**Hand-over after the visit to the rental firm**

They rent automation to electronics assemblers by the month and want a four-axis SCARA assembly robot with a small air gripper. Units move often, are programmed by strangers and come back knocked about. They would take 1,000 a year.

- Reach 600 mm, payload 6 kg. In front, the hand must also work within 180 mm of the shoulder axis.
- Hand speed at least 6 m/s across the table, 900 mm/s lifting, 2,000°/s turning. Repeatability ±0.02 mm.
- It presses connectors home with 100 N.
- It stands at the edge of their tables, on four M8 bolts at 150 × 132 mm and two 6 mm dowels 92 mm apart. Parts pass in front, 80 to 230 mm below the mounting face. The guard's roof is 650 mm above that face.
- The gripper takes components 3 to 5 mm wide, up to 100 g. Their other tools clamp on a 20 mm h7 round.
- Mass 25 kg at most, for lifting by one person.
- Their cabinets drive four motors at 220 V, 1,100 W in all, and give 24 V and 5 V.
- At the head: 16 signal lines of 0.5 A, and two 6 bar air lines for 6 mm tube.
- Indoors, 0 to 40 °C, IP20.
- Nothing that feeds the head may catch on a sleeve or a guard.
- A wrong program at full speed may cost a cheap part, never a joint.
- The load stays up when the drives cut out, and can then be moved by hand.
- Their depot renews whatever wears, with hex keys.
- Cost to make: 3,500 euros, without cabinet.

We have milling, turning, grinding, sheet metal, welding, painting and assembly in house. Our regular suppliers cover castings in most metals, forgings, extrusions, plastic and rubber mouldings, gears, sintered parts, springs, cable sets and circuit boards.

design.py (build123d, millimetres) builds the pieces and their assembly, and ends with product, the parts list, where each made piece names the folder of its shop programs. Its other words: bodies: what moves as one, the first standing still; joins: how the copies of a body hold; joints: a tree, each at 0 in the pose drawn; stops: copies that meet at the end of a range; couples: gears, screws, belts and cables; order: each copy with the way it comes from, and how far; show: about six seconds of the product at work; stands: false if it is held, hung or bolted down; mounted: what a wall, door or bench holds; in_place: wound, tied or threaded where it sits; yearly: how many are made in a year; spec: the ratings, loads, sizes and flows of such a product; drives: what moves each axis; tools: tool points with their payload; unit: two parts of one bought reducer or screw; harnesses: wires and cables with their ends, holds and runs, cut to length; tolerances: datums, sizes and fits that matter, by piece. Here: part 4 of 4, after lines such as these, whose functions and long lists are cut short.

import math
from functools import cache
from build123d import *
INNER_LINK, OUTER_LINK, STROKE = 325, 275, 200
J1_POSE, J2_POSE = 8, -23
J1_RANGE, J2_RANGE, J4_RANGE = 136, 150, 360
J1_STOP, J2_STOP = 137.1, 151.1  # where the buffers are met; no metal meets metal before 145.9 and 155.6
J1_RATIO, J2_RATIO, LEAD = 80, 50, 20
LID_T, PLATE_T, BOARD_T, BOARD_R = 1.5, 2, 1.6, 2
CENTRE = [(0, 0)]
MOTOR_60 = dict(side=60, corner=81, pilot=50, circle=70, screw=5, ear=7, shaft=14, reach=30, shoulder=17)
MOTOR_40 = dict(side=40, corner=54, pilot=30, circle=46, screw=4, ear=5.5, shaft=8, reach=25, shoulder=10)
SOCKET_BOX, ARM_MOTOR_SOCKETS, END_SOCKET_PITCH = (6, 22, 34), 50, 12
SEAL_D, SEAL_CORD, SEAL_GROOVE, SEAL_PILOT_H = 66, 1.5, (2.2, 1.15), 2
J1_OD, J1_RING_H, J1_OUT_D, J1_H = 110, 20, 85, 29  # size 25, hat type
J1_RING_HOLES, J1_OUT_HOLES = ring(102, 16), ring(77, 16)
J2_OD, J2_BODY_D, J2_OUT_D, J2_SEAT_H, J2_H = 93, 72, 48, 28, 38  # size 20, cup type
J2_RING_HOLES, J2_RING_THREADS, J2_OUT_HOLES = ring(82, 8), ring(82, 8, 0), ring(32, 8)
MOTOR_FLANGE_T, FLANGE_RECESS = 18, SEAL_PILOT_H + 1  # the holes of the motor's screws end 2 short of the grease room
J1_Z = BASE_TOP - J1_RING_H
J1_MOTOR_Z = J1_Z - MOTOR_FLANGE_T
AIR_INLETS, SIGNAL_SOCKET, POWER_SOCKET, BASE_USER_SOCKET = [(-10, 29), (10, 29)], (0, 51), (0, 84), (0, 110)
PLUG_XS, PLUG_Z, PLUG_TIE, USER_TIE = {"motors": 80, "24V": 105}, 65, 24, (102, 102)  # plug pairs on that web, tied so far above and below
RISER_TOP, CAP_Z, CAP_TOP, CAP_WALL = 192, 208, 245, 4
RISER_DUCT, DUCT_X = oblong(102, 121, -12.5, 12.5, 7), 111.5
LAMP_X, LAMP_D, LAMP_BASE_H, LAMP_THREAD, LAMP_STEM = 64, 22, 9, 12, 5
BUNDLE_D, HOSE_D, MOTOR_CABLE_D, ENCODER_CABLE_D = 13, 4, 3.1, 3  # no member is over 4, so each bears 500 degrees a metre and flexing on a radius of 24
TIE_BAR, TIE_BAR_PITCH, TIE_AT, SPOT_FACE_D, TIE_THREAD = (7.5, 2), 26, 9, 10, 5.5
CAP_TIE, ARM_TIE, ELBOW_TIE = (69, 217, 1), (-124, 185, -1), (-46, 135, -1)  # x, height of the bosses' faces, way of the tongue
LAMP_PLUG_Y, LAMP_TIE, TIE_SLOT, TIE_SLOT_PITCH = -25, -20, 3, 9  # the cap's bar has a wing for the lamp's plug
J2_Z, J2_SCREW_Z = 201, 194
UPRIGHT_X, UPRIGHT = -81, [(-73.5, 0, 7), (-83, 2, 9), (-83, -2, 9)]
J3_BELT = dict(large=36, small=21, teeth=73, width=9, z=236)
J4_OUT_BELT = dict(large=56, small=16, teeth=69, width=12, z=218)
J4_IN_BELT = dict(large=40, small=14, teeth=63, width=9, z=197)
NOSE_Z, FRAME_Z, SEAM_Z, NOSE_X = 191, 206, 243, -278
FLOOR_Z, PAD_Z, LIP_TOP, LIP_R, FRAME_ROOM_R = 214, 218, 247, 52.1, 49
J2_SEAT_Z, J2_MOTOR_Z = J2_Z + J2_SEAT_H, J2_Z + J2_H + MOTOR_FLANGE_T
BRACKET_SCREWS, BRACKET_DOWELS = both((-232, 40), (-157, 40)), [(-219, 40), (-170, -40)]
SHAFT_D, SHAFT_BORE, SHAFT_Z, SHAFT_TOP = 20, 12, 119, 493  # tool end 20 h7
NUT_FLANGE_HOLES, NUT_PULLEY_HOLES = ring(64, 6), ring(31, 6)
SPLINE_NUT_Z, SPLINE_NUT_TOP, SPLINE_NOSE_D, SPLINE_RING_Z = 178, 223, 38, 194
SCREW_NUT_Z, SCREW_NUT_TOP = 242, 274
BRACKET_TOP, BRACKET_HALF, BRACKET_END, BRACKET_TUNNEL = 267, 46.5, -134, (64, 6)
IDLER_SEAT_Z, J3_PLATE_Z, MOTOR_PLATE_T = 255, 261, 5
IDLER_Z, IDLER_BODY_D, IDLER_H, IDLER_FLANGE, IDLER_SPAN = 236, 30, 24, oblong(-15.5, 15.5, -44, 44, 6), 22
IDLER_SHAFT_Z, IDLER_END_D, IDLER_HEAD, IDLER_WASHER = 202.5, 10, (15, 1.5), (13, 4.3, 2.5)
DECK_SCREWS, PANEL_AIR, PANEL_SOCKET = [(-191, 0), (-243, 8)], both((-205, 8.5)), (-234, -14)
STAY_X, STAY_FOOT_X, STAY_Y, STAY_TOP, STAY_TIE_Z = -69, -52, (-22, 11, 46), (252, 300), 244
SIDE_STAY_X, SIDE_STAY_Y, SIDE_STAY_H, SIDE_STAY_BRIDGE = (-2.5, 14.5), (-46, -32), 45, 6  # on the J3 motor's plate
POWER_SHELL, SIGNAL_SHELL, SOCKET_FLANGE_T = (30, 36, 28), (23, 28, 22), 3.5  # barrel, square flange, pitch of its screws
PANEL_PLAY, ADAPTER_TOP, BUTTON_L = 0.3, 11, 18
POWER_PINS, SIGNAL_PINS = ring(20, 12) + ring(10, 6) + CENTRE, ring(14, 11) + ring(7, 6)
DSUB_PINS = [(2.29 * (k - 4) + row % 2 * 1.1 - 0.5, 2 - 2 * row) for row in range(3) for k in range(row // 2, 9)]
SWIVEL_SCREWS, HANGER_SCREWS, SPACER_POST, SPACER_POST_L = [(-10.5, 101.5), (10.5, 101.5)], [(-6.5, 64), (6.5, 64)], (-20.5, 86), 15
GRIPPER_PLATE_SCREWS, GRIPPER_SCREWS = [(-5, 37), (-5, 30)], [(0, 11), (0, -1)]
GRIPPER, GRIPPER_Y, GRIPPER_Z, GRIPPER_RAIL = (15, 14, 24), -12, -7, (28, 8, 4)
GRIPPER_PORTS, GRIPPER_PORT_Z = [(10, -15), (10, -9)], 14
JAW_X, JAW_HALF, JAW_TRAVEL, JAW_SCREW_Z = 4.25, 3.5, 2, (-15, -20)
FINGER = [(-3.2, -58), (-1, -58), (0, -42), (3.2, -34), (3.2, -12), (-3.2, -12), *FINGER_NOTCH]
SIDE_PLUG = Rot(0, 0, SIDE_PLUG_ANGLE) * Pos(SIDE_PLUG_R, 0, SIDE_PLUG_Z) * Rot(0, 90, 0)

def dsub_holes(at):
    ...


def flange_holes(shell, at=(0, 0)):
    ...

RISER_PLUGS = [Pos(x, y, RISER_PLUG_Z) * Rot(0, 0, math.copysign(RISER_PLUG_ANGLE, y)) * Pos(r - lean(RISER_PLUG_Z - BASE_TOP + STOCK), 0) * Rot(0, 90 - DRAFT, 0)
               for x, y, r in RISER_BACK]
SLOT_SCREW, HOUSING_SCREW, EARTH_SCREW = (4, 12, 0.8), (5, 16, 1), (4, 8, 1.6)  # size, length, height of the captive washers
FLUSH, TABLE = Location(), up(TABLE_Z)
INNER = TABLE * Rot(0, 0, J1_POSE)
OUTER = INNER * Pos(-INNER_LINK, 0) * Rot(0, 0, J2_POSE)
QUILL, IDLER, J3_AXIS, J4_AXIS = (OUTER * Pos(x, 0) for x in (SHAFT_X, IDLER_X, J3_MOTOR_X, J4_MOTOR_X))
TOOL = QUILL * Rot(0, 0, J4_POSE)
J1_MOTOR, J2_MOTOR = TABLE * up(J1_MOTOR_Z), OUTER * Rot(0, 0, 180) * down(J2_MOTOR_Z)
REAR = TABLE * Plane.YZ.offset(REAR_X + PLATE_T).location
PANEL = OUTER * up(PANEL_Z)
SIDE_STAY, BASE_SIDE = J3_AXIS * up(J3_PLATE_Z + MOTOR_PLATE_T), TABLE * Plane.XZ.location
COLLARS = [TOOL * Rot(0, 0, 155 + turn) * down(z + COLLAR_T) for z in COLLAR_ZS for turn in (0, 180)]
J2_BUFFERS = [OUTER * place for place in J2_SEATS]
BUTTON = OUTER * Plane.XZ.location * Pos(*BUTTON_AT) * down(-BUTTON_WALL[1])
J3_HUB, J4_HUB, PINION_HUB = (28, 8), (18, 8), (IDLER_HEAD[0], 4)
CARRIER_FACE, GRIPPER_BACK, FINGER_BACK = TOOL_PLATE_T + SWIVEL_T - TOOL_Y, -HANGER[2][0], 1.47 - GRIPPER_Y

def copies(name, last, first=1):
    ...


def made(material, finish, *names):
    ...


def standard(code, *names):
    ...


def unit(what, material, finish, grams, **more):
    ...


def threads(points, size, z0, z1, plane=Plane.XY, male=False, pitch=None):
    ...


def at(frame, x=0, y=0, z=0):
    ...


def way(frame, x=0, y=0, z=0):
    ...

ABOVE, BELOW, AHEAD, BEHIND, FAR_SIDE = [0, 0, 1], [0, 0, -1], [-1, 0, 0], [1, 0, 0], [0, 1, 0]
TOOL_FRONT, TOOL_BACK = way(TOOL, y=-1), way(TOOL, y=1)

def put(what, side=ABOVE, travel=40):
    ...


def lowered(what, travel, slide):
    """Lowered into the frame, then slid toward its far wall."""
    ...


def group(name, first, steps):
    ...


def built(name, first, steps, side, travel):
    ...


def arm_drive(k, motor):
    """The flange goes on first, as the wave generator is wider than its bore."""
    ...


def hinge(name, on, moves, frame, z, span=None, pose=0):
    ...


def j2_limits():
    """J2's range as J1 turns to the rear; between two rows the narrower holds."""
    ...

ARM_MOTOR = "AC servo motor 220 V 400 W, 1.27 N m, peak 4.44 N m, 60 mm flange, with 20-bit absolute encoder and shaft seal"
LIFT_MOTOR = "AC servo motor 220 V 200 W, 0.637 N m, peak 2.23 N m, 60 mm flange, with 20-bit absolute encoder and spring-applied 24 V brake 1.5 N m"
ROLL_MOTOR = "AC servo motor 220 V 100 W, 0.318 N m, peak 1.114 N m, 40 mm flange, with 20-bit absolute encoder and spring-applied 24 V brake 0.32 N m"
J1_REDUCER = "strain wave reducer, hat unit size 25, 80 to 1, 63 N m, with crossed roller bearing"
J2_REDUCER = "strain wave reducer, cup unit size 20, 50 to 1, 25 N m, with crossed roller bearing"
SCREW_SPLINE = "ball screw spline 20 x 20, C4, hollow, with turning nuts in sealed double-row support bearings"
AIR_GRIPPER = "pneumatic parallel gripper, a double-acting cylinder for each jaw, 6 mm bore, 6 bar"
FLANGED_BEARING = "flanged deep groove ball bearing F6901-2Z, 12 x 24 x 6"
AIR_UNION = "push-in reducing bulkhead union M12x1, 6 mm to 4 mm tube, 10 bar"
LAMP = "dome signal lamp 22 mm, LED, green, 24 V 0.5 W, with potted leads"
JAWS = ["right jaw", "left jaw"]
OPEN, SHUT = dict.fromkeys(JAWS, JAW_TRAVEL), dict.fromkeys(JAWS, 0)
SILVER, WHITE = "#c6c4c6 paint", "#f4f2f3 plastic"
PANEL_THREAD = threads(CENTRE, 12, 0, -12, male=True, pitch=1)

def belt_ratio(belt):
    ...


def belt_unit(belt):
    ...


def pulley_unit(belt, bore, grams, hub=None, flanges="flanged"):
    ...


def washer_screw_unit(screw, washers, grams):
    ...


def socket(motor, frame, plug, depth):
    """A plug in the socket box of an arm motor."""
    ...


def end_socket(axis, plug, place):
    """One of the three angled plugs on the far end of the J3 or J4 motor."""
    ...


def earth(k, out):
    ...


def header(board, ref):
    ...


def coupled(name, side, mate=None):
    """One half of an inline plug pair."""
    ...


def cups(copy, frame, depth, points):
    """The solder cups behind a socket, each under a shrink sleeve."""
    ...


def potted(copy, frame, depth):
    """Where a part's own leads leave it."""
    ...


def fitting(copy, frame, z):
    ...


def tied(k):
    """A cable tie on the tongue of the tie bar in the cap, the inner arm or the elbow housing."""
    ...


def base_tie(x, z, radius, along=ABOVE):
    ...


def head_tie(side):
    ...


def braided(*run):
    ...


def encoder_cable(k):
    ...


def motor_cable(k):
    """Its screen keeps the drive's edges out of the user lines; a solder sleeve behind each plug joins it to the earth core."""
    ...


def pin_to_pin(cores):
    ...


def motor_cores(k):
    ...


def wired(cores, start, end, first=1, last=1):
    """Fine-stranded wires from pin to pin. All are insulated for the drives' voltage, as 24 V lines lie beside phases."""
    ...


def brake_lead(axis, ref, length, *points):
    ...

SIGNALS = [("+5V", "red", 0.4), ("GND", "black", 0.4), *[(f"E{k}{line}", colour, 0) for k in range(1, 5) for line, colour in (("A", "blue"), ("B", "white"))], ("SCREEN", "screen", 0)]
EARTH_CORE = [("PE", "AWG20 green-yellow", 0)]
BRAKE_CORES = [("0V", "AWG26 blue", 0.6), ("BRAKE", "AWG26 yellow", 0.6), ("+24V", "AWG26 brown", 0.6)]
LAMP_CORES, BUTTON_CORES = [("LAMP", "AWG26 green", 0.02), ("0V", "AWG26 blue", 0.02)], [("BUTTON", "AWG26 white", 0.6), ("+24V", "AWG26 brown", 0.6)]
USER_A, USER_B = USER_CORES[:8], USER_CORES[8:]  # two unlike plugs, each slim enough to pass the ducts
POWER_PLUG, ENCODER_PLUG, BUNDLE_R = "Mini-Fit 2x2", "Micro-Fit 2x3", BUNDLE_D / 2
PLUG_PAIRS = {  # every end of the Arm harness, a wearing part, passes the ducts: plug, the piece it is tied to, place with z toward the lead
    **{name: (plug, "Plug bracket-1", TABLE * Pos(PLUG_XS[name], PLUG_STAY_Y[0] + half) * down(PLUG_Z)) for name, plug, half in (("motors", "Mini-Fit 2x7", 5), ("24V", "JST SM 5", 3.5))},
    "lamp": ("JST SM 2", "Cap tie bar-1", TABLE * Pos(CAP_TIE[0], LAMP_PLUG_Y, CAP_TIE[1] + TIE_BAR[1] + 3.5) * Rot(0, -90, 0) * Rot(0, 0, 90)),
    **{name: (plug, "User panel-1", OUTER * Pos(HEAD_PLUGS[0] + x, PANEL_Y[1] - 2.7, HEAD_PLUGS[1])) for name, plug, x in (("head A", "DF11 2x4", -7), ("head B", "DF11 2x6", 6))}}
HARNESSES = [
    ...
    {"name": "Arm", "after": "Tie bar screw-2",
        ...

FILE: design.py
     "ends": {**{name: coupled(name, -1) for name in PLUG_PAIRS}, "user": cups("User socket-1", REAR * Pos(*BASE_USER_SOCKET), 9, DSUB_PINS[:20]),
              **{f"air in{k}": fitting(f"Air inlet-{k}", REAR * Pos(*p), -19) for k, p in enumerate(AIR_INLETS, 1)},
              **{f"air out{k}": fitting(f"Air outlet-{k}", PANEL * Pos(*p), -19) for k, p in enumerate(PANEL_AIR, 1)},
              **{f"board{k}": header("Battery board-1", f"J{k + 1}") for k in (2, 3, 4)},
              "arm earth": earth(2, way(INNER, x=1, y=0.5)), "frame earth": earth(3, way(OUTER, x=-1)),
              "motor2": socket("Arm motor-2", J2_MOTOR, POWER_PLUG, ARM_MOTOR_SOCKETS - 9), "encoder2": socket("Arm motor-2", J2_MOTOR, ENCODER_PLUG, ARM_MOTOR_SOCKETS + 9),
              **{f"motor{k}": end_socket(k, POWER_PLUG, 0) for k in (3, 4)}, **{f"encoder{k}": end_socket(k, ENCODER_PLUG, 1) for k in (3, 4)},
              "brake": header("Brake board-1", "J1")},
     "holds": {"motors tie": base_tie(PLUG_XS["motors"], PLUG_Z + PLUG_TIE, 5), "24V tie": base_tie(PLUG_XS["24V"], PLUG_Z + PLUG_TIE, 1.3), "user tie": base_tie(*USER_TIE, 2.2, AHEAD),
               "low": {"at": at(TABLE, 76, 4, 72), "along": ABOVE},
               "high": {"at": at(TABLE, 101, -2, 124), "along": way(TABLE, x=1, z=2)},
               "cap": tied(0), "arm": tied(1), "elbow": tied(2),
               "stay": {"tie": "Cable bracket-1", "at": at(OUTER, STAY_X - BUNDLE_R, 0, STAY_TIE_Z), "along": ABOVE},
               "fork": {"at": at(OUTER, STAY_X - BUNDLE_R, 0, 262), "along": ABOVE}, "panel": head_tie(-1),
               "side": {"tie": "Tie bracket-1", "at": at(SIDE_STAY, sum(SIDE_STAY_X) / 2, SIDE_STAY_Y[1] - PLATE_T - 4.5, SIDE_STAY_H - SIDE_STAY_BRIDGE / 2), "along": way(OUTER, x=-1)}},
     "runs": [*[[f"air in{k}", 62, "low"] for k in (1, 2)], *[[f"board{k}", length, "low"] for k, length in ((2, 56), (3, 55), (4, 59))], ["low", 61, "high"],
              ["motors", 13, "motors tie", 46.5, "high"], ["24V", 13, "24V tie", 45, "high"], ["user", 33, "user tie", 32, "high"],
              braided("high", 131, at(TABLE, DUCT_X, 0, 160), at(TABLE, DUCT_X, 0, 200), "cap"), ["cap", 50, at(TABLE, 94, -14, 224), "lamp"],
              # Across J1 and J2 wires, cables and hoses lie loose and greased in a slack braid, in a flat S with no spare length to buckle
              braided("cap", 222, at(TABLE, 35, 0, 222), at(TABLE, z=204), at(INNER, -45, 0, 183), "arm"),
              braided("arm", 267, at(INNER, 45 - INNER_LINK, 0, 181), at(OUTER, z=158), at(OUTER, -22, 0, 136), "elbow"),
              ["arm", 42, "arm earth"],
              braided("elbow", 134, at(OUTER, UPRIGHT_X, 0, 160), at(OUTER, UPRIGHT_X, 0, 215), "stay"), ["stay", 18, "fork"],
              ["fork", 52, "motor2"], ["fork", 150, "motor3"], ["fork", 102, "motor4"], ["fork", 74, "encoder2"], ["fork", 150, "encoder3"], ["fork", 104, "encoder4"],
              ["fork", 75, at(OUTER, -60, 8, 280), at(OUTER, -42, 22, 272), "brake"], ["fork", 90, at(OUTER, -82, -26, 258), "frame earth"],
              braided("fork", 122, at(OUTER, -85, -29, 298), "side"), braided("side", 115, at(OUTER, -215, -10, 298), "panel"), ["panel", 17, "head A"], ["panel", 16, "head B"],
              ["side", 130, at(OUTER, -205, -22, 318), "air out1"], ["side", 113, at(OUTER, -200, -32, 322), "air out2"]],
     "wires": [*wired(EARTH_CORE, "motors", "arm earth", 13), *wired(EARTH_CORE, "motors", "frame earth", 14),
               *wired(BRAKE_CORES, "24V", "brake"), *wired(LAMP_CORES, "24V", "lamp", 4), *wired(USER_A, "user", "head A"), *wired(USER_B, "user", "head B", 9)],
     "cables": [*[cable(k) for cable in (motor_cable, encoder_cable) for k in (2, 3, 4)],
                *[{"kind": "PU hose 4x2.5", "d": HOSE_D, "from": f"air in{k}", "to": f"air out{k}"} for k in (1, 2)]]},
    {"name": "Power", "after": "Tie bar screw-2",
     "ends": {"socket": cups("Power socket-1", REAR * Pos(*POWER_SOCKET), 13, POWER_PINS), "motors": coupled("motors", 1, "Arm"),
              "motor1": socket("Arm motor-1", J1_MOTOR, POWER_PLUG, ARM_MOTOR_SOCKETS - 9), "base earth": earth(1, BELOW)},
     "holds": {"tie": base_tie(PLUG_XS["motors"], PLUG_Z - PLUG_TIE, 3)},
     "runs": [["socket", 90, at(TABLE, 96, -6, 62), at(TABLE, 90, -14, 27), "tie", 14, "motors"], ["tie", 105, at(TABLE, 70, -10, 28), at(TABLE, 62, 0, 50), "motor1"],
              ["tie", 100, at(TABLE, 84, 5, 30), at(TABLE, 70, 32, 44), "base earth"]],
     "wires": [*wired(motor_cores(1), "socket", "motor1"), *wired([core for k in (2, 3, 4) for core in motor_cores(k)] + 2 * EARTH_CORE, "socket", "motors", 5),
               *wired([("PE", "0.75 mm2 green-yellow", 0)], "socket", "base earth", 19)]},
    {"name": "Signal", "after": "Tie bar screw-2",
     "ends": {"socket": cups("Signal socket-1", REAR * Pos(*SIGNAL_SOCKET), 13, SIGNAL_PINS[:16]), "board": header("Battery board-1", "J1"), "24V": coupled("24V", 1, "Arm")},
     "holds": {"tie": base_tie(PLUG_XS["24V"], PLUG_Z - PLUG_TIE, 1.3)},
     "runs": [["socket", 102, at(TABLE, 82, -6, 60), at(TABLE, 58, 0, 56), "board"], ["socket", 38, at(TABLE, 102, -6, 36), "tie", 13, "24V"]],
     "wires": wired(BRAKE_CORES + LAMP_CORES, "socket", "24V", 12),
     "cables": [{"kind": "10x0.08 screened twisted-pair cable", "d": 5, "from": "socket", "to": "board", "cores": pin_to_pin(SIGNALS)}]},
    {"name": "J1 encoder", "after": "Tie bar screw-2",
     "ends": {"board1": header("Battery board-1", "J2"), "encoder1": socket("Arm motor-1", J1_MOTOR, ENCODER_PLUG, ARM_MOTOR_SOCKETS + 9)},
     "runs": [["board1", 66, "encoder1"]], "cables": [encoder_cable(1)]},
    {"name": "Head user lead", "after": "Tie bar screw-2",
     "ends": {"cups": cups("User socket-2", PANEL * Pos(*PANEL_SOCKET), 9, DSUB_PINS[:20]), **{pair: coupled(pair, 1, "Arm") for pair in ("head A", "head B")}},
     "holds": {"tie": head_tie(1)}, "runs": [["cups", 50, "tie", 17, "head A"], ["tie", 17, "head B"]],
     "wires": [*wired(USER_A, "cups", "head A"), *wired(USER_B, "cups", "head B", 9)]},
    {"name": "Lamp lead", "after": "Tie bar screw-2",
     "ends": {"stem": potted("Lamp-1", TABLE * Pos(LAMP_X, 0, CAP_TOP), LAMP_STEM), "lamp": coupled("lamp", 1, "Arm")},
     "holds": {"tie": {"tie": "Cap tie bar-1", "at": at(TABLE, CAP_TIE[0] + LAMP_TIE, LAMP_PLUG_Y, CAP_TIE[1] + TIE_BAR[1] + 1), "along": BEHIND}},
     "runs": [["stem", 80, at(TABLE, LAMP_X, -12, 237), at(TABLE, 50, -30, 236), "tie", 9, "lamp"]], "wires": wired(LAMP_CORES, "stem", "lamp")},
    {"name": "Button lead", "after": "Tie bar screw-2", "ends": {"button": potted("Brake release button-1", BUTTON, BUTTON_L), "board": header("Brake board-1", "J3")},
     "runs": [{"via": ["button", 70, at(OUTER, -41, 33, 262), "board"], "cover": "twisted"}], "wires": wired(BUTTON_CORES, "button", "board")},
    brake_lead(3, "J2", 145, (-46, 24, 310), (-80, 18, 355)),
    brake_lead(4, "J4", 115, (-42, 30, 305), (-80, 18, 330)),
    {"name": "Tool air",
     "ends": {**{f"panel{k}": fitting(f"Tube adapter-{k}", PANEL * Pos(*p), ADAPTER_TOP) for k, p in enumerate(PANEL_AIR, 1)},
              **{f"port{k}": fitting("Gripper-1", TOOL * Pos(*p), GRIPPER_PORT_Z) for k, p in enumerate(GRIPPER_PORTS, 1)}},
     "holds": {"pair": {"at": at(PANEL, PANEL_AIR[0][0], 0, 40), "along": ABOVE}, "tool": {"tie": "Gripper hanger-1", "at": at(TOOL, 12.1, -6, 49), "along": BELOW}},
     "runs": [*[[f"panel{k}", 30.7, "pair"] for k in (1, 2)], *[["tool", length, f"port{k}"] for k, length in ((1, 37), (2, 35.5))],
              ["pair", 700, at(OUTER, PANEL_AIR[0][0], 0, 525), at(QUILL, 35, 0, 560), at(QUILL, z=525), at(QUILL, z=SHAFT_TOP), at(QUILL, z=SHAFT_Z), "tool"]],
     "cables": [{"kind": "white PU hose 2x1.2", "d": 2, "from": f"panel{k}", "to": f"port{k}"} for k in (1, 2)]},
]

product = {
    "name": "SCARA assembly robot, four axes, 600 mm reach, 6 kg",
    "yearly": 1000,
    "pieces": {
        **made("aluminium A356", SILVER, "Base", "Riser", "Shoulder cap", "Inner arm", "Elbow housing", "Frame"),  # T6: the foundry's heat treatment is no step of its own
        **made("PC-ABS V0", WHITE, "Cover", "Shaft guard"),
        **made("PC-ABS V0", "#a9a7a9 plastic", "Belly cover"),
        **made("aluminium 5052-H32", SILVER, "Cap lid", "Arm lid", "Arm end plate", "Elbow lid", "Battery hatch"),
        **made("aluminium 5052-H32", "aluminium", "Index disc"),
        **made("aluminium 7075-T6", "aluminium", "Tool plate", "Carrier plate", "Gripper plate", "J1 stop block"),
        **made("aluminium 6061-T6", "aluminium", "J1 motor flange", "J2 motor flange", "Nut cover", "Nut bracket", "Bearing housing",
               "Screw nut pulley", "Pulley flange", "Spline nut pulley", "Intermediate pulley", "Tool clamp", "Gripper hanger"),
        **made("steel DC01", "zinc steel", "Bottom plate", "Connector plate", "User socket plate", "J2 stop plate", "Plug bracket", "Tie bar", "Cap tie bar", "User panel", "Cable bracket", "Tie bracket"),
        **made("mild steel S235", "zinc steel", "J3 motor plate", "J4 motor plate"),
        **made("steel C45", "blackened steel", "Intermediate shaft", "Bearing spacer"),
        **made("alloy steel 42CrMo4", "blackened steel", "Intermediate washer", "Wave generator washer"),  # from quenched and tempered bar
        **made("stainless steel 303", "stainless steel", "Stop collar"),
        **made("stainless steel 304", "stainless steel", "Finger"),
        **made("acetal (POM)", "black plastic", "Guard sleeve"),
        **made("TPU", "#8f8e90 plastic", "J1 stop buffer", "J2 stop buffer", "Shaft buffer"),  # 65 Shore D at J1, 55 Shore D at J2, 90 Shore A on the shaft
        **made("FR4", "green", "Battery board", "Brake board"),
        "Arm motor": unit(ARM_MOTOR, "aluminium", "black paint", 960),
        "Arm motor rotor": unit(ARM_MOTOR, "steel", "bright steel", 300, threads=threads(CENTRE, 5, MOTOR_60["reach"], MOTOR_60["reach"] - 12)),
        "J3 motor": unit(LIFT_MOTOR, "aluminium", "black paint", 1020),
        "J3 motor rotor": unit(LIFT_MOTOR, "steel", "bright steel", 240),
        "J4 motor": unit(ROLL_MOTOR, "aluminium", "black paint", 480),
        "J4 motor rotor": unit(ROLL_MOTOR, "steel", "bright steel", 140),
        "J1 reducer": unit(J1_REDUCER, "alloy steel", "bright steel", 520),
        "J1 reducer output": unit(J1_REDUCER, "alloy steel", "bright steel", 580, threads=threads(J1_OUT_HOLES, 4, J1_H, J1_H - 9)),
        "J1 wave generator": unit(J1_REDUCER, "alloy steel", "bright steel", 210),
        "J2 reducer": unit(J2_REDUCER, "alloy steel", "grey steel", 590, threads=threads(J2_RING_THREADS, 5, J2_H, J2_SEAT_H)),
        "J2 reducer output": unit(J2_REDUCER, "alloy steel", "grey steel", 260, threads=threads(J2_OUT_HOLES, 6, 0, 11)),
        "J2 wave generator": unit(J2_REDUCER, "alloy steel", "bright steel", 130),
        "Screw spline shaft": unit(SCREW_SPLINE, "bearing steel", "chrome", 570),
        "Spline nut": unit(SCREW_SPLINE, "bearing steel", "bright steel", 360,
                           threads=threads(NUT_PULLEY_HOLES, 4, SPLINE_NUT_TOP - SPLINE_NUT_Z, SPLINE_NUT_TOP - SPLINE_NUT_Z - 10)),
        "Ball nut": unit(SCREW_SPLINE, "bearing steel", "bright steel", 280,
                         threads=threads(NUT_PULLEY_HOLES, 4, SCREW_NUT_TOP - SCREW_NUT_Z, SCREW_NUT_TOP - SCREW_NUT_Z - 10)),
        "Spline nut bearing": unit(SCREW_SPLINE, "bearing steel", "grey steel", 205),
        "Ball nut bearing": unit(SCREW_SPLINE, "bearing steel", "grey steel", 205),
        "J3 belt": belt_unit(J3_BELT), "J4 output belt": belt_unit(J4_OUT_BELT), "J4 motor belt": belt_unit(J4_IN_BELT),
        "J3 motor pulley": pulley_unit(J3_BELT, MOTOR_60["shaft"], 28, J3_HUB, "without flanges"),
        "J4 motor pulley": pulley_unit(J4_IN_BELT, MOTOR_40["shaft"], 14, J4_HUB),
        "Small intermediate pulley": pulley_unit(J4_OUT_BELT, IDLER_END_D, 15),
        "Lamp": unit(LAMP, "aluminium", "aluminium", 9, threads=threads(CENTRE, LAMP_THREAD, 0, -LAMP_STEM, male=True, pitch=1)),
        "Lamp lens": unit(LAMP, "PC", "#1fa32a plastic", 2),
        "Power socket": unit("circular power connector, shell 30, square-flange inlet, 19 solder pins, 400 V 5 A", "zinc", "nickel", 70,
                             threads=threads(flange_holes(POWER_SHELL), 3, -PLATE_T, -PLATE_T - SOCKET_FLANGE_T)),
        "Signal socket": unit("circular signal connector M23, square-flange inlet, 17 solder pins, 125 V 7 A", "brass", "nickel", 50,
                              threads=threads(flange_holes(SIGNAL_SHELL), 3, -PLATE_T, -PLATE_T - SOCKET_FLANGE_T)),
        "Panel nut": unit("hex panel nut M12x1, 14 across flats, 3 high", "brass", "nickel", 1.5, threads=threads(CENTRE, 12, 0, 3, pitch=1)),
        "User socket": unit("D-sub high-density socket, 26 solder contacts, 3 A, with M3 clinch nuts", "steel", "nickel", 10,
                            threads=threads(dsub_holes((0, 0)), 3, -PLATE_T, -7)),
        "Jack screw": unit("D-sub jack screw M3 x 6", "brass", "nickel", 1, threads=threads(CENTRE, 3, 0, -6, male=True)),
        **{name: unit(AIR_UNION, "brass", "nickel", 16, threads=PANEL_THREAD) for name in ("Air inlet", "Air outlet")},
        "Tube adapter": unit("plug-in stem adapter, 6 mm to 2 mm tube, 10 bar", "brass", "nickel", 3),
        "Brake release button": unit("panel push button M12x1, momentary, flush, 24 V 2 A, with potted leads", "stainless steel 304", "stainless steel", 6, threads=PANEL_THREAD),
        "Gripper": unit(AIR_GRIPPER, "aluminium", "aluminium", 24,
                        threads=threads([(x, z - GRIPPER_Z) for x, z in GRIPPER_SCREWS], 3, -GRIPPER[1] / 2, 0, Plane.XZ)),
        "Gripper jaw": unit(AIR_GRIPPER, "stainless steel", "stainless steel", 2.5, threads=threads([(0, z - GRIPPER_Z) for z in JAW_SCREW_Z], 2, 1.47, -1.47, Plane.XZ)),
        "Motor key": unit("parallel key DIN6885 A 5 x 5 x 16, steel C45", "steel C45", "bright steel", 2.9),
        "Intermediate key": unit("parallel key DIN6885 A 3 x 3 x 25, steel C45", "steel C45", "bright steel", 1.7),
        "Bearing outer ring": unit(FLANGED_BEARING, "bearing steel", "bright steel", 8),
        "Bearing inner ring": unit(FLANGED_BEARING, "bearing steel", "bright steel", 4),
        **standard("ORING 66x1.5", "Reducer O-ring"),
        **standard("ORING 53x1.5", "Motor O-ring"),
        **standard("ISO4762 M2x4", "Disc screw", "Finger screw"),
        **standard("ISO4762 M3x8", "Tool plate screw"),
        **standard("ISO4762 M3x12", "Collar screw"),
        **standard("ISO4762 M4x8", "Cable bracket screw, thread lock", "User panel screw, thread lock"),
        **standard("ISO4762 M4x10", "Intermediate screw, thread lock", "J4 motor screw"),
        **standard("ISO4762 M4x12", "Elbow housing screw", "Pulley screw", "Nut bearing screw"),
        **standard("ISO4762 M4x20", "J1 output screw", "Spline bearing screw"),
        **standard("ISO4762 M4x45", "J1 ring screw"),
        **standard("ISO4762 M5x12", "Wave generator screw, thread lock", "J3 motor screw"),
        **standard("ISO4762 M5x16", "Arm motor screw"),
        **standard("ISO4762 M5x20", "Bracket screw", "J2 ring screw"),
        **standard("ISO4762 M5x25", "J2 flange screw"),
        **standard("ISO4762 M6x16", "J2 output screw"),
        **standard("ISO4762 M6x80", "Riser screw"),
        **standard("ISO4762 M8x25", "J1 stop screw"),
        **standard("ISO7380 M3x4", "Riser plug"),
        **standard("ISO7380 M3x6", "Arm lid screw", "Hatch screw", "Socket screw", "Tie bracket screw", "Tie bar screw", "Belly cover screw", "Cover tail screw", "Carrier screw"),
        **standard("ISO7380 M3x8", "Bottom plate screw", "Board screw", "Connector plate screw", "Cap lid screw",
                   "Elbow lid screw", "Hanger screw", "Gripper screw"),
        **standard("ISO7380 M3x12", "Plug bracket screw"),
        **standard("ISO4032 M3", "Plug bracket nut"),
        **standard("ISO7380 M4x8", "Cover screw", "Shaft guard screw"),
        **standard("ISO10642 M5x8", "Side plug"),
        **standard("ISO10642 M3x8", "J2 stop screw"),
        **standard("ISO4026 M4x5", "Pulley set screw"),
        **standard("ISO4026 M5x8", "Tool set screw"),
        **standard("ISO2338 4x12", "Bracket dowel", "Riser dowel", "Elbow dowel"),
        **standard("STANDOFF M3x8", "Standoff"),
        "Spacer post": unit("hexagon standoff M3 x 15, tapped through", "brass", "nickel", 2.4, threads=threads(CENTRE, 3, 0, SPACER_POST_L)),
        **standard("CLINCH M4", "Clinch nut"),
        **{name: washer_screw_unit(SLOT_SCREW, "flat washer", 2.2) for name in ("J3 plate screw", "J4 plate screw")},
        "Bearing housing screw": washer_screw_unit(HOUSING_SCREW, "flat washer", 4.3),
        "Earth screw": washer_screw_unit(EARTH_SCREW, "toothed and flat washers", 2),
    },
    "bodies": {
        "base": ["Base-1"],
        "J1 rotor": ["Arm motor rotor-1", "Motor key-1", "J1 wave generator-1", "Wave generator washer-1", "Wave generator screw, thread lock-1"],
        "inner arm": ["Inner arm-1", "J1 reducer output-1", "J2 reducer output-1", "Reducer O-ring-2", "Arm lid-1",
                      *copies("J1 output screw", 16), *copies("J2 output screw", 8), *copies("Guard sleeve", 2), *copies("Arm lid screw", 8), "Arm end plate-1",
                      "Tie bar-1", *copies("Tie bar screw", 4, 3), "Earth screw-2"],
        "outer arm": ["Frame-1", "J2 reducer-1", "J2 motor flange-1", "Arm motor-2", "Motor O-ring-2", "Reducer O-ring-3", *copies("Arm motor screw", 8, 5), *copies("J2 ring screw", 8),
                      "Elbow housing-1", "Elbow lid-1", "Tie bar-2", *copies("Tie bar screw", 6, 5), *copies("Elbow housing screw", 4), *copies("Elbow lid screw", 6),
                      *copies("Elbow dowel", 2), *copies("J2 stop buffer", 2), *copies("J2 stop plate", 2), *copies("J2 stop screw", 4), *copies("J2 flange screw", 4), "Shaft guard-1", "Shaft guard screw-1",
                      "Spline nut bearing-1", "Nut cover-1", *copies("Spline bearing screw", 6), "Ball nut bearing-1", *copies("Nut bearing screw", 6),
                      "Nut bracket-1", *copies("Bracket dowel", 2), *copies("Bracket screw", 4),
                      "Bearing housing-1", *copies("Bearing housing screw", 2), *copies("Bearing outer ring", 2),
                      "J3 motor-1", "J3 motor plate-1", *copies("J3 motor screw", 4), *copies("J3 plate screw", 4), "J3 belt-1",
                      "Tie bracket-1", *copies("Tie bracket screw", 2), "Earth screw-3", *copies("Clinch nut", 2), *copies("Tube adapter", 2),
                      "J4 motor-1", "J4 motor plate-1", *copies("J4 motor screw", 4), *copies("J4 plate screw", 4), "J4 output belt-1", "J4 motor belt-1",
                      "Cable bracket-1", *copies("Cable bracket screw, thread lock", 2), "Brake board-1", *copies("Standoff", 6, 5), *copies("Board screw", 6, 5),
                      "User panel-1", *copies("User panel screw, thread lock", 2), "User socket-2", *copies("Jack screw", 4, 3), *copies("Air outlet", 2),
                      "Brake release button-1", *copies("Panel nut", 5, 3),
                      "Belly cover-1", *copies("Belly cover screw", 4), "Cover-1", *copies("Cover screw", 2), "Cover tail screw-1"],
        "J2 rotor": ["Arm motor rotor-2", "Motor key-2", "J2 wave generator-1", "Wave generator washer-2", "Wave generator screw, thread lock-2"],
        "spline nut": ["Spline nut-1", "Spline nut pulley-1", *copies("Pulley screw", 6)],
        "ball nut": ["Ball nut-1", "Screw nut pulley-1", "Pulley flange-1", *copies("Pulley screw", 12, 7)],
        "intermediate shaft": ["Intermediate shaft-1", "Intermediate key-1", "Small intermediate pulley-1", "Intermediate pulley-1", "Intermediate washer-1",
                               "Intermediate screw, thread lock-1", "Bearing spacer-1", *copies("Bearing inner ring", 2)],
        "J3 rotor": ["J3 motor rotor-1", "Motor key-3", "J3 motor pulley-1", "Pulley set screw-1"],
        "J4 rotor": ["J4 motor rotor-1", "J4 motor pulley-1", "Pulley set screw-2"],
        "shaft": ["Screw spline shaft-1", *copies("Stop collar", 4), *copies("Shaft buffer", 4), *copies("Collar screw", 4), "Tool clamp-1", "Tool set screw-1", "Tool plate-1",
                  *copies("Tool plate screw", 2), "Carrier plate-1", *copies("Carrier screw", 2), *copies("Hanger screw", 3), "Spacer post-1", "Index disc-1", *copies("Disc screw", 4),
                  "Gripper hanger-1", "Gripper plate-1", *copies("Gripper screw", 4), "Gripper-1"],
        "right jaw": ["Gripper jaw-1", "Finger-1", *copies("Finger screw", 2)],
        "left jaw": ["Gripper jaw-2", "Finger-2", *copies("Finger screw", 4, 3)],
    },
    "joins": [
        ["Pulley flange-1", "Screw nut pulley-1", "press"],
        *[[buffer, "J1 stop block-1", "glue"] for buffer in copies("J1 stop buffer", 2)], *[[f"J2 stop buffer-{k}", f"J2 stop plate-{k}", "glue"] for k in (1, 2)],
        *[[pin, "Frame-1", "press"] for pin in copies("Bracket dowel", 2) + copies("Elbow dowel", 2)],
        *[[pin, "Base-1", "press"] for pin in copies("Riser dowel", 2)], *[[pin, "Riser-1", "press"] for pin in copies("Riser dowel", 4, 3)],
        *[[sleeve, "Inner arm-1", "press"] for sleeve in copies("Guard sleeve", 2)],
        *[[insert, "Bottom plate-1", "press"] for insert in copies("Standoff", 4)],
        *[[insert, "Cable bracket-1", "press"] for insert in copies("Standoff", 6, 5)],
        *[[insert, "User panel-1", "press"] for insert in copies("Clinch nut", 2)],
        *[[f"Tube adapter-{k}", f"Air outlet-{k}", "press"] for k in (1, 2)],  # pushed in by hand and held by the union's collet
        *[[half, "Screw spline shaft-1", "clamp"] for half in copies("Stop collar", 4)],
        *[[f"Shaft buffer-{k}", f"Stop collar-{k}", "glue"] for k in range(1, 5)],
    ],
    "joints": [
        hinge("J1", "base", "inner arm", FLUSH, J1_Z + 12, J1_RANGE, J1_POSE),
        {**hinge("J2", "inner arm", "outer arm", OUTER, J2_Z + 12, J2_RANGE, J2_POSE), "controller_limits": j2_limits()},
        hinge("J4", "outer arm", "spline nut", QUILL, SPLINE_RING_Z + 10, J4_RANGE),
        {"name": "J3", "type": "slide", "on": "spline nut", "moves": "shaft", "at": at(QUILL, z=SPLINE_RING_Z), "axis": ABOVE, "range": [-STROKE, 0]},
        hinge("J1 motor", "base", "J1 rotor", FLUSH, J1_MOTOR_Z),
        hinge("J2 motor", "outer arm", "J2 rotor", OUTER, J2_MOTOR_Z),
        hinge("ball nut", "outer arm", "ball nut", QUILL, BRACKET_TOP),
        hinge("J3 motor", "outer arm", "J3 rotor", J3_AXIS, J3_PLATE_Z),
        hinge("intermediate", "outer arm", "intermediate shaft", IDLER, IDLER_Z + IDLER_SPAN / 2),
        hinge("J4 motor", "outer arm", "J4 rotor", J4_AXIS, PAD_Z),
        *[{"name": jaw, "type": "slide", "on": "shaft", "moves": jaw, "at": at(TOOL, side * JAW_X, GRIPPER_Y, GRIPPER_Z - 2), "axis": way(TOOL, x=side),
           "range": [0, JAW_TRAVEL]} for jaw, side in zip(JAWS, (1, -1))],
    ],
    "stops": [
        *[{"joint": "J1", "at": side * J1_STOP - J1_POSE, "between": ["Inner arm-1", f"J1 stop buffer-{k}"]} for k, side in ((1, 1), (2, -1))],
        *[{"joint": "J2", "at": side * J2_STOP - J2_POSE, "between": [f"J2 stop buffer-{k}", "Inner arm-1"]} for k, side in ((1, 1), (2, -1))],
        {"joint": "J3", "at": 1, "between": ["Shaft buffer-1", "Spline nut-1"]},
        {"joint": "J3", "at": -STROKE - 2, "between": ["Shaft buffer-3", "Ball nut-1"]},
        *[{"joint": jaw, "at": end, "between": [f"Gripper jaw-{k}", "Gripper-1"]} for k, jaw in enumerate(JAWS, 1) for end in (0, JAW_TRAVEL)],
    ],
    "couples": [
        {"follows": "J1 motor", "drive": "J1", "ratio": J1_RATIO + 1, "between": ["J1 wave generator-1", "J1 reducer output-1"], "unit": True},
        {"follows": "J2 motor", "drive": "J2", "ratio": J2_RATIO, "between": ["J2 wave generator-1", "J2 reducer-1"], "unit": True},
        # The controller also turns the ball nut with J4, so that rolling gives no lift; here it follows J3 alone
        {"follows": "ball nut", "drive": "J3", "ratio": -360 / LEAD, "between": ["Ball nut-1", "Screw spline shaft-1"], "unit": True},
        {"follows": "J3 motor", "drive": "ball nut", "ratio": belt_ratio(J3_BELT), "between": ["J3 motor pulley-1", "Screw nut pulley-1"], "belt": "J3 belt-1"},
        {"follows": "intermediate", "drive": "J4", "ratio": belt_ratio(J4_OUT_BELT), "between": ["Small intermediate pulley-1", "Spline nut pulley-1"], "belt": "J4 output belt-1"},
        {"follows": "J4 motor", "drive": "intermediate", "ratio": belt_ratio(J4_IN_BELT), "between": ["J4 motor pulley-1", "Intermediate pulley-1"], "belt": "J4 motor belt-1"},
    ],
    "drives": [
        {"joint": "J1", "by": ["Arm motor-1", "Arm motor rotor-1"], "rated": 63, "peak": 137, "speed": 400},
        {"joint": "J2", "by": ["Arm motor-2", "Arm motor rotor-2"], "rated": 25, "peak": 56, "speed": 650},
        {"joint": "J3", "by": ["J3 motor-1", "J3 motor rotor-1"], "rated": 280, "peak": 840, "speed": 1100, "brake": True, "with": "J4"},
        {"joint": "J4", "by": ["J4 motor-1", "J4 motor rotor-1"], "rated": 3, "peak": 9, "speed": 2300, "brake": True},  # unbraked, the load would screw the shaft down
        *[{"joint": jaw, "by": ["Gripper-1", f"Gripper jaw-{k}"], "rated": 12, "peak": 14, "speed": 40} for k, jaw in enumerate(JAWS, 1)],
    ],
    "tools": [{"on": "Screw spline shaft-1", "at": at(QUILL, z=SHAFT_Z), "payload_kg": 6},
              {"on": "Finger-1", "at": at(TOOL, 1, -FINGER_BACK - 1, FINGER[1][1] + 2), "payload_kg": 0.1}],
    "tolerances": {
        "Base": {"features": [{"at": [0, 0, J1_Z], "d": J1_OD, "size": "H8"}]},
        **{f"J{k} motor flange": {"features": [{"at": [0, 0, MOTOR_FLANGE_T / 2], "d": MOTOR_60["pilot"], "size": "H6"},
                                               {"at": [0, 0, MOTOR_FLANGE_T - FLANGE_RECESS / 2], "d": SEAL_D, "size": "H6"}]} for k in (1, 2)},
        **{name: {"features": [{"at": [*p, SEAM_Z + side], "size": "H7", "position": 0.02} for p in BRACKET_DOWELS]} for name, side in (("Frame", -2), ("Nut bracket", 2))},
    },
    "harnesses": HARNESSES,
    # Screws in the drives are 12.9 and get medium thread lock; earth screws and those on plastics go in dry. Reducers are greased as they go in.
    # Belts are drawn taut by a spring balance on a cord round motor or bearing housing, the J4 output belt first.
    # The bearing housing goes in at the front of its fork and slides back into its belt, and the nuts come on sleeves that the shaft pushes out: straight moves here
    # The shaft goes in from below, over the bench's edge, as only its upper end is grooved right through.
    # The earth screws are tightened once their rings are on, and the sockets get their wires on the bench: listed apart here
    "order": [
        {"put": ["Base-1"]}, put("Side plug-1", way(SIDE_PLUG, z=1)),
        *arm_drive(1, J1_MOTOR),
        put("Reducer O-ring-1"), put(["J1 reducer-1", "J1 reducer output-1"]), put(copies("J1 ring screw", 16), travel=60),
        put(copies("Riser dowel", 2)), put("Riser-1"), put(copies("Riser dowel", 4, 3)), *[put(f"Riser plug-{k}", way(plug, z=1)) for k, plug in enumerate(RISER_PLUGS, 1)],
        put("J1 stop block-1"), put(copies("J1 stop screw", 2)), put(copies("J1 stop buffer", 2)), put("Reducer O-ring-2"),
        *built("bottom plate", ["Bottom plate-1"], [put(copies("Standoff", 4), BELOW), put("Battery board-1"), put(copies("Board screw", 4))], BELOW, 40),
        put(copies("Bottom plate screw", 4), BELOW),
        *built("inner arm", ["Inner arm-1"], [put("Tie bar-1", BELOW), put(copies("Tie bar screw", 4, 3), BELOW), put("Guard sleeve-1")], ABOVE, 40),
        put(copies("J1 output screw", 16), travel=80),
        *built("outer arm", ["Frame-1"], [
            put(copies("Bracket dowel", 2) + copies("Elbow dowel", 2)),
            *[s for k, place in enumerate(J2_BUFFERS, 1) for s in built(f"J2 stop {k}", [f"J2 stop plate-{k}"], [put(f"J2 stop buffer-{k}", way(place, y=1))], BELOW, 40)],
            *[put(copies("J2 stop screw", 2 * k, 2 * k - 1), way(place, y=1)) for k, place in enumerate(J2_BUFFERS, 1)], put(["J2 reducer-1", "J2 reducer output-1"], travel=70),
            put(copies("J2 ring screw", 8)), put("Brake release button-1", way(BUTTON, z=1)), lowered("Panel nut-5", 40, 15.5)], ABOVE, 40),
        put(copies("J2 output screw", 8), BELOW, 60), put("Guard sleeve-2", BELOW),
        put("Reducer O-ring-3"), *arm_drive(2, J2_MOTOR), put(copies("J2 flange screw", 4), travel=110),
        put("Elbow housing-1", BELOW, 60), put(copies("Elbow housing screw", 4)), put("Tie bar-2", BELOW), put(copies("Tie bar screw", 6, 5), BELOW),
        put(["Spline nut bearing-1", "Spline nut-1"], BELOW), put("Nut cover-1", BELOW), put(copies("Spline bearing screw", 6), BELOW),
        put("Spline nut pulley-1"), put(copies("Pulley screw", 6)), put("J4 output belt-1"),
        *built("nut bracket", ["Nut bracket-1"], [
            put(["Ball nut bearing-1", "Ball nut-1"]), *built("nut pulley", ["Screw nut pulley-1"], [put("Pulley flange-1")], BELOW, 40),
            put(copies("Pulley screw", 12, 7), BELOW), put("J3 belt-1", BELOW)], ABOVE, 40),
        put(copies("Bracket screw", 4)), put("Screw spline shaft-1", BELOW, 330), put(copies("Nut bearing screw", 6)),
        *[s for k, place in enumerate(COLLARS, 1)
          for s in built(f"half collar {k}", [f"Stop collar-{k}"], [put(f"Shaft buffer-{k}", ABOVE if k < 3 else BELOW)], way(place, y=-1), 20)],
        *[put(f"Collar screw-{k}", way(place, y=-1), 20) for k, place in enumerate(COLLARS, 1)],
        *built("intermediate shaft", ["Bearing housing-1"], [
            put(["Bearing outer ring-2", "Bearing inner ring-2"]), put("Intermediate shaft-1", travel=70), put("Bearing spacer-1", BELOW, 60),
            put(["Bearing outer ring-1", "Bearing inner ring-1"], BELOW, 50), put("Intermediate key-1", way(IDLER, x=1), 10),
            put("Small intermediate pulley-1", BELOW)], ABOVE, 80),
        put(copies("Bearing housing screw", 2)), put("Intermediate pulley-1", BELOW), put("Intermediate washer-1", BELOW), put("Intermediate screw, thread lock-1", BELOW),
        *built("J4 drive", ["J4 motor-1", "J4 motor rotor-1"], [put("J4 motor plate-1", BELOW), put(copies("J4 motor screw", 4), travel=90),
                                                                put("J4 motor pulley-1", BELOW), put("Pulley set screw-2", way(OUTER, x=1))], ABOVE, 80),
        {"put": ["J4 motor belt-1"], "in_place": "threaded"}, put(copies("J4 plate screw", 4)),
        *built("J3 drive", ["J3 motor-1", "J3 motor rotor-1"], [
            put("Motor key-3", way(OUTER, x=1), 10), put("J3 motor plate-1", BELOW), put(copies("J3 motor screw", 4), travel=110),
            put("J3 motor pulley-1", BELOW), put("Pulley set screw-1", way(OUTER, x=1))], ABOVE, 80),
        put(copies("J3 plate screw", 4)), put("Tie bracket-1"), put(copies("Tie bracket screw", 2)),
        group("cable bracket", ["Cable bracket-1"], [put(copies("Standoff", 6, 5), way(OUTER, x=-1)), put("Brake board-1", way(OUTER, x=1)),
                                                     put(copies("Board screw", 6, 5), way(OUTER, x=1))]),
        lowered("@cable bracket", 60, 13), put(copies("Cable bracket screw, thread lock", 2)),
        put("Shaft guard-1", travel=240), put("Shaft guard screw-1"),
        *built("user panel", ["User panel-1"], [put(copies("Clinch nut", 2), BELOW), put(copies("Air outlet", 2)), put(copies("Panel nut", 4, 3), BELOW),
                                                put("User socket-2", BELOW), put(copies("Jack screw", 4, 3))], ABOVE, 60),
        put(copies("User panel screw, thread lock", 2)),
        put("Earth screw-1", FAR_SIDE), put("Earth screw-2", BELOW), put("Earth screw-3"),
        put("Shoulder cap-1"), put(copies("Riser screw", 2), travel=125), put("Cap tie bar-1"), put(copies("Tie bar screw", 2)),
        *built("connector plate", ["Connector plate-1"], [
            put(copies("Air inlet", 2), BEHIND), put(copies("Panel nut", 2), AHEAD), put(["Power socket-1", "Signal socket-1"], AHEAD),
            put([*copies("Socket screw", 6), *copies("Plug bracket screw", 2)], BEHIND),
            put("Plug bracket-1", AHEAD), put(copies("Plug bracket nut", 2), AHEAD)], BEHIND, 45),
        *built("user socket plate", ["User socket plate-1"], [put("User socket-1", AHEAD), put(copies("Jack screw", 2), BEHIND)], BEHIND, 45),
        put(copies("Connector plate screw", 6), BEHIND), put("Battery hatch-1", FAR_SIDE), put(copies("Hatch screw", 4), FAR_SIDE),
        *built("cap lid", ["Cap lid-1"], [put(["Lamp-1", "Lamp lens-1"]), put("Panel nut-6", BELOW)], ABOVE, 45), put(copies("Cap lid screw", 6)),
        put("Arm lid-1", BELOW), put(copies("Arm lid screw", 4), BELOW), put("Elbow lid-1", BELOW), put(copies("Elbow lid screw", 6), BELOW),
        put("Arm end plate-1", way(INNER, y=-1), 70), put(copies("Arm lid screw", 8, 5), way(INNER, x=-1), 8),
        put("Belly cover-1", BELOW), put(copies("Belly cover screw", 4), BELOW),
        put("Cover-1", travel=260), put(copies("Cover screw", 2)), put("Cover tail screw-1", way(OUTER, x=1)),

        *built("tool", ["Tool clamp-1"], [
            put("Tool plate-1", TOOL_FRONT), put(copies("Tool plate screw", 2), TOOL_FRONT), put("Carrier plate-1", TOOL_FRONT), put("Spacer post-1", TOOL_BACK),
            put("Gripper hanger-1", TOOL_BACK), put([*copies("Carrier screw", 2), *copies("Hanger screw", 3)], TOOL_FRONT),
            put("Index disc-1", TOOL_FRONT), put(copies("Disc screw", 4), TOOL_FRONT),
            put("Gripper plate-1", TOOL_FRONT), put(copies("Gripper screw", 2), TOOL_FRONT),
            put(["Gripper-1", *copies("Gripper jaw", 2)], TOOL_FRONT), put(copies("Gripper screw", 4, 3), TOOL_BACK),
            put(copies("Finger", 2), TOOL_FRONT), put(copies("Finger screw", 4), TOOL_FRONT)], BELOW, 30),
        put("Tool set screw-1", way(TOOL, x=1)), put(copies("Tube adapter", 2)),
    ],
    "show": [
        {"move": {"J1": 25, "J2": 75, "J4": -90, **OPEN}, "seconds": 1.1}, {"move": {"J3": -150}, "seconds": 0.5},
        {"move": SHUT, "seconds": 0.3}, {"move": {"J3": 0}, "seconds": 0.5},
        {"move": {"J1": -35, "J2": -35, "J4": 270}, "seconds": 1.5}, {"move": {"J3": -150}, "seconds": 0.5},
        {"move": OPEN, "seconds": 0.3}, {"move": {"J3": 0}, "seconds": 0.5},
        {"move": {"J1": 0, "J2": 0, "J4": 0, **SHUT}, "seconds": 1},
    ],
    "stands": False, "mounted": ["Base-1"],
    "spec": {"grams": 20100 + 130, "volts": 220, "watts": 1100, "ip": 20, "celsius": [0, 40], "ambient": 45,  # grams: the robot and its tool; watts: the four motors' rated output
             "loads": [{"on": "Screw spline shaft-1", "newtons": 100, "way": ABOVE, "at": at(QUILL, z=SHAFT_Z)}],
             "flows": [{"of": "air", "bar": 6, "in": at(REAR, *inlet, 5), "out": at(PANEL, *outlet, 5), "bore": 1.2} for inlet, outlet in zip(AIR_INLETS, PANEL_AIR)]},
}
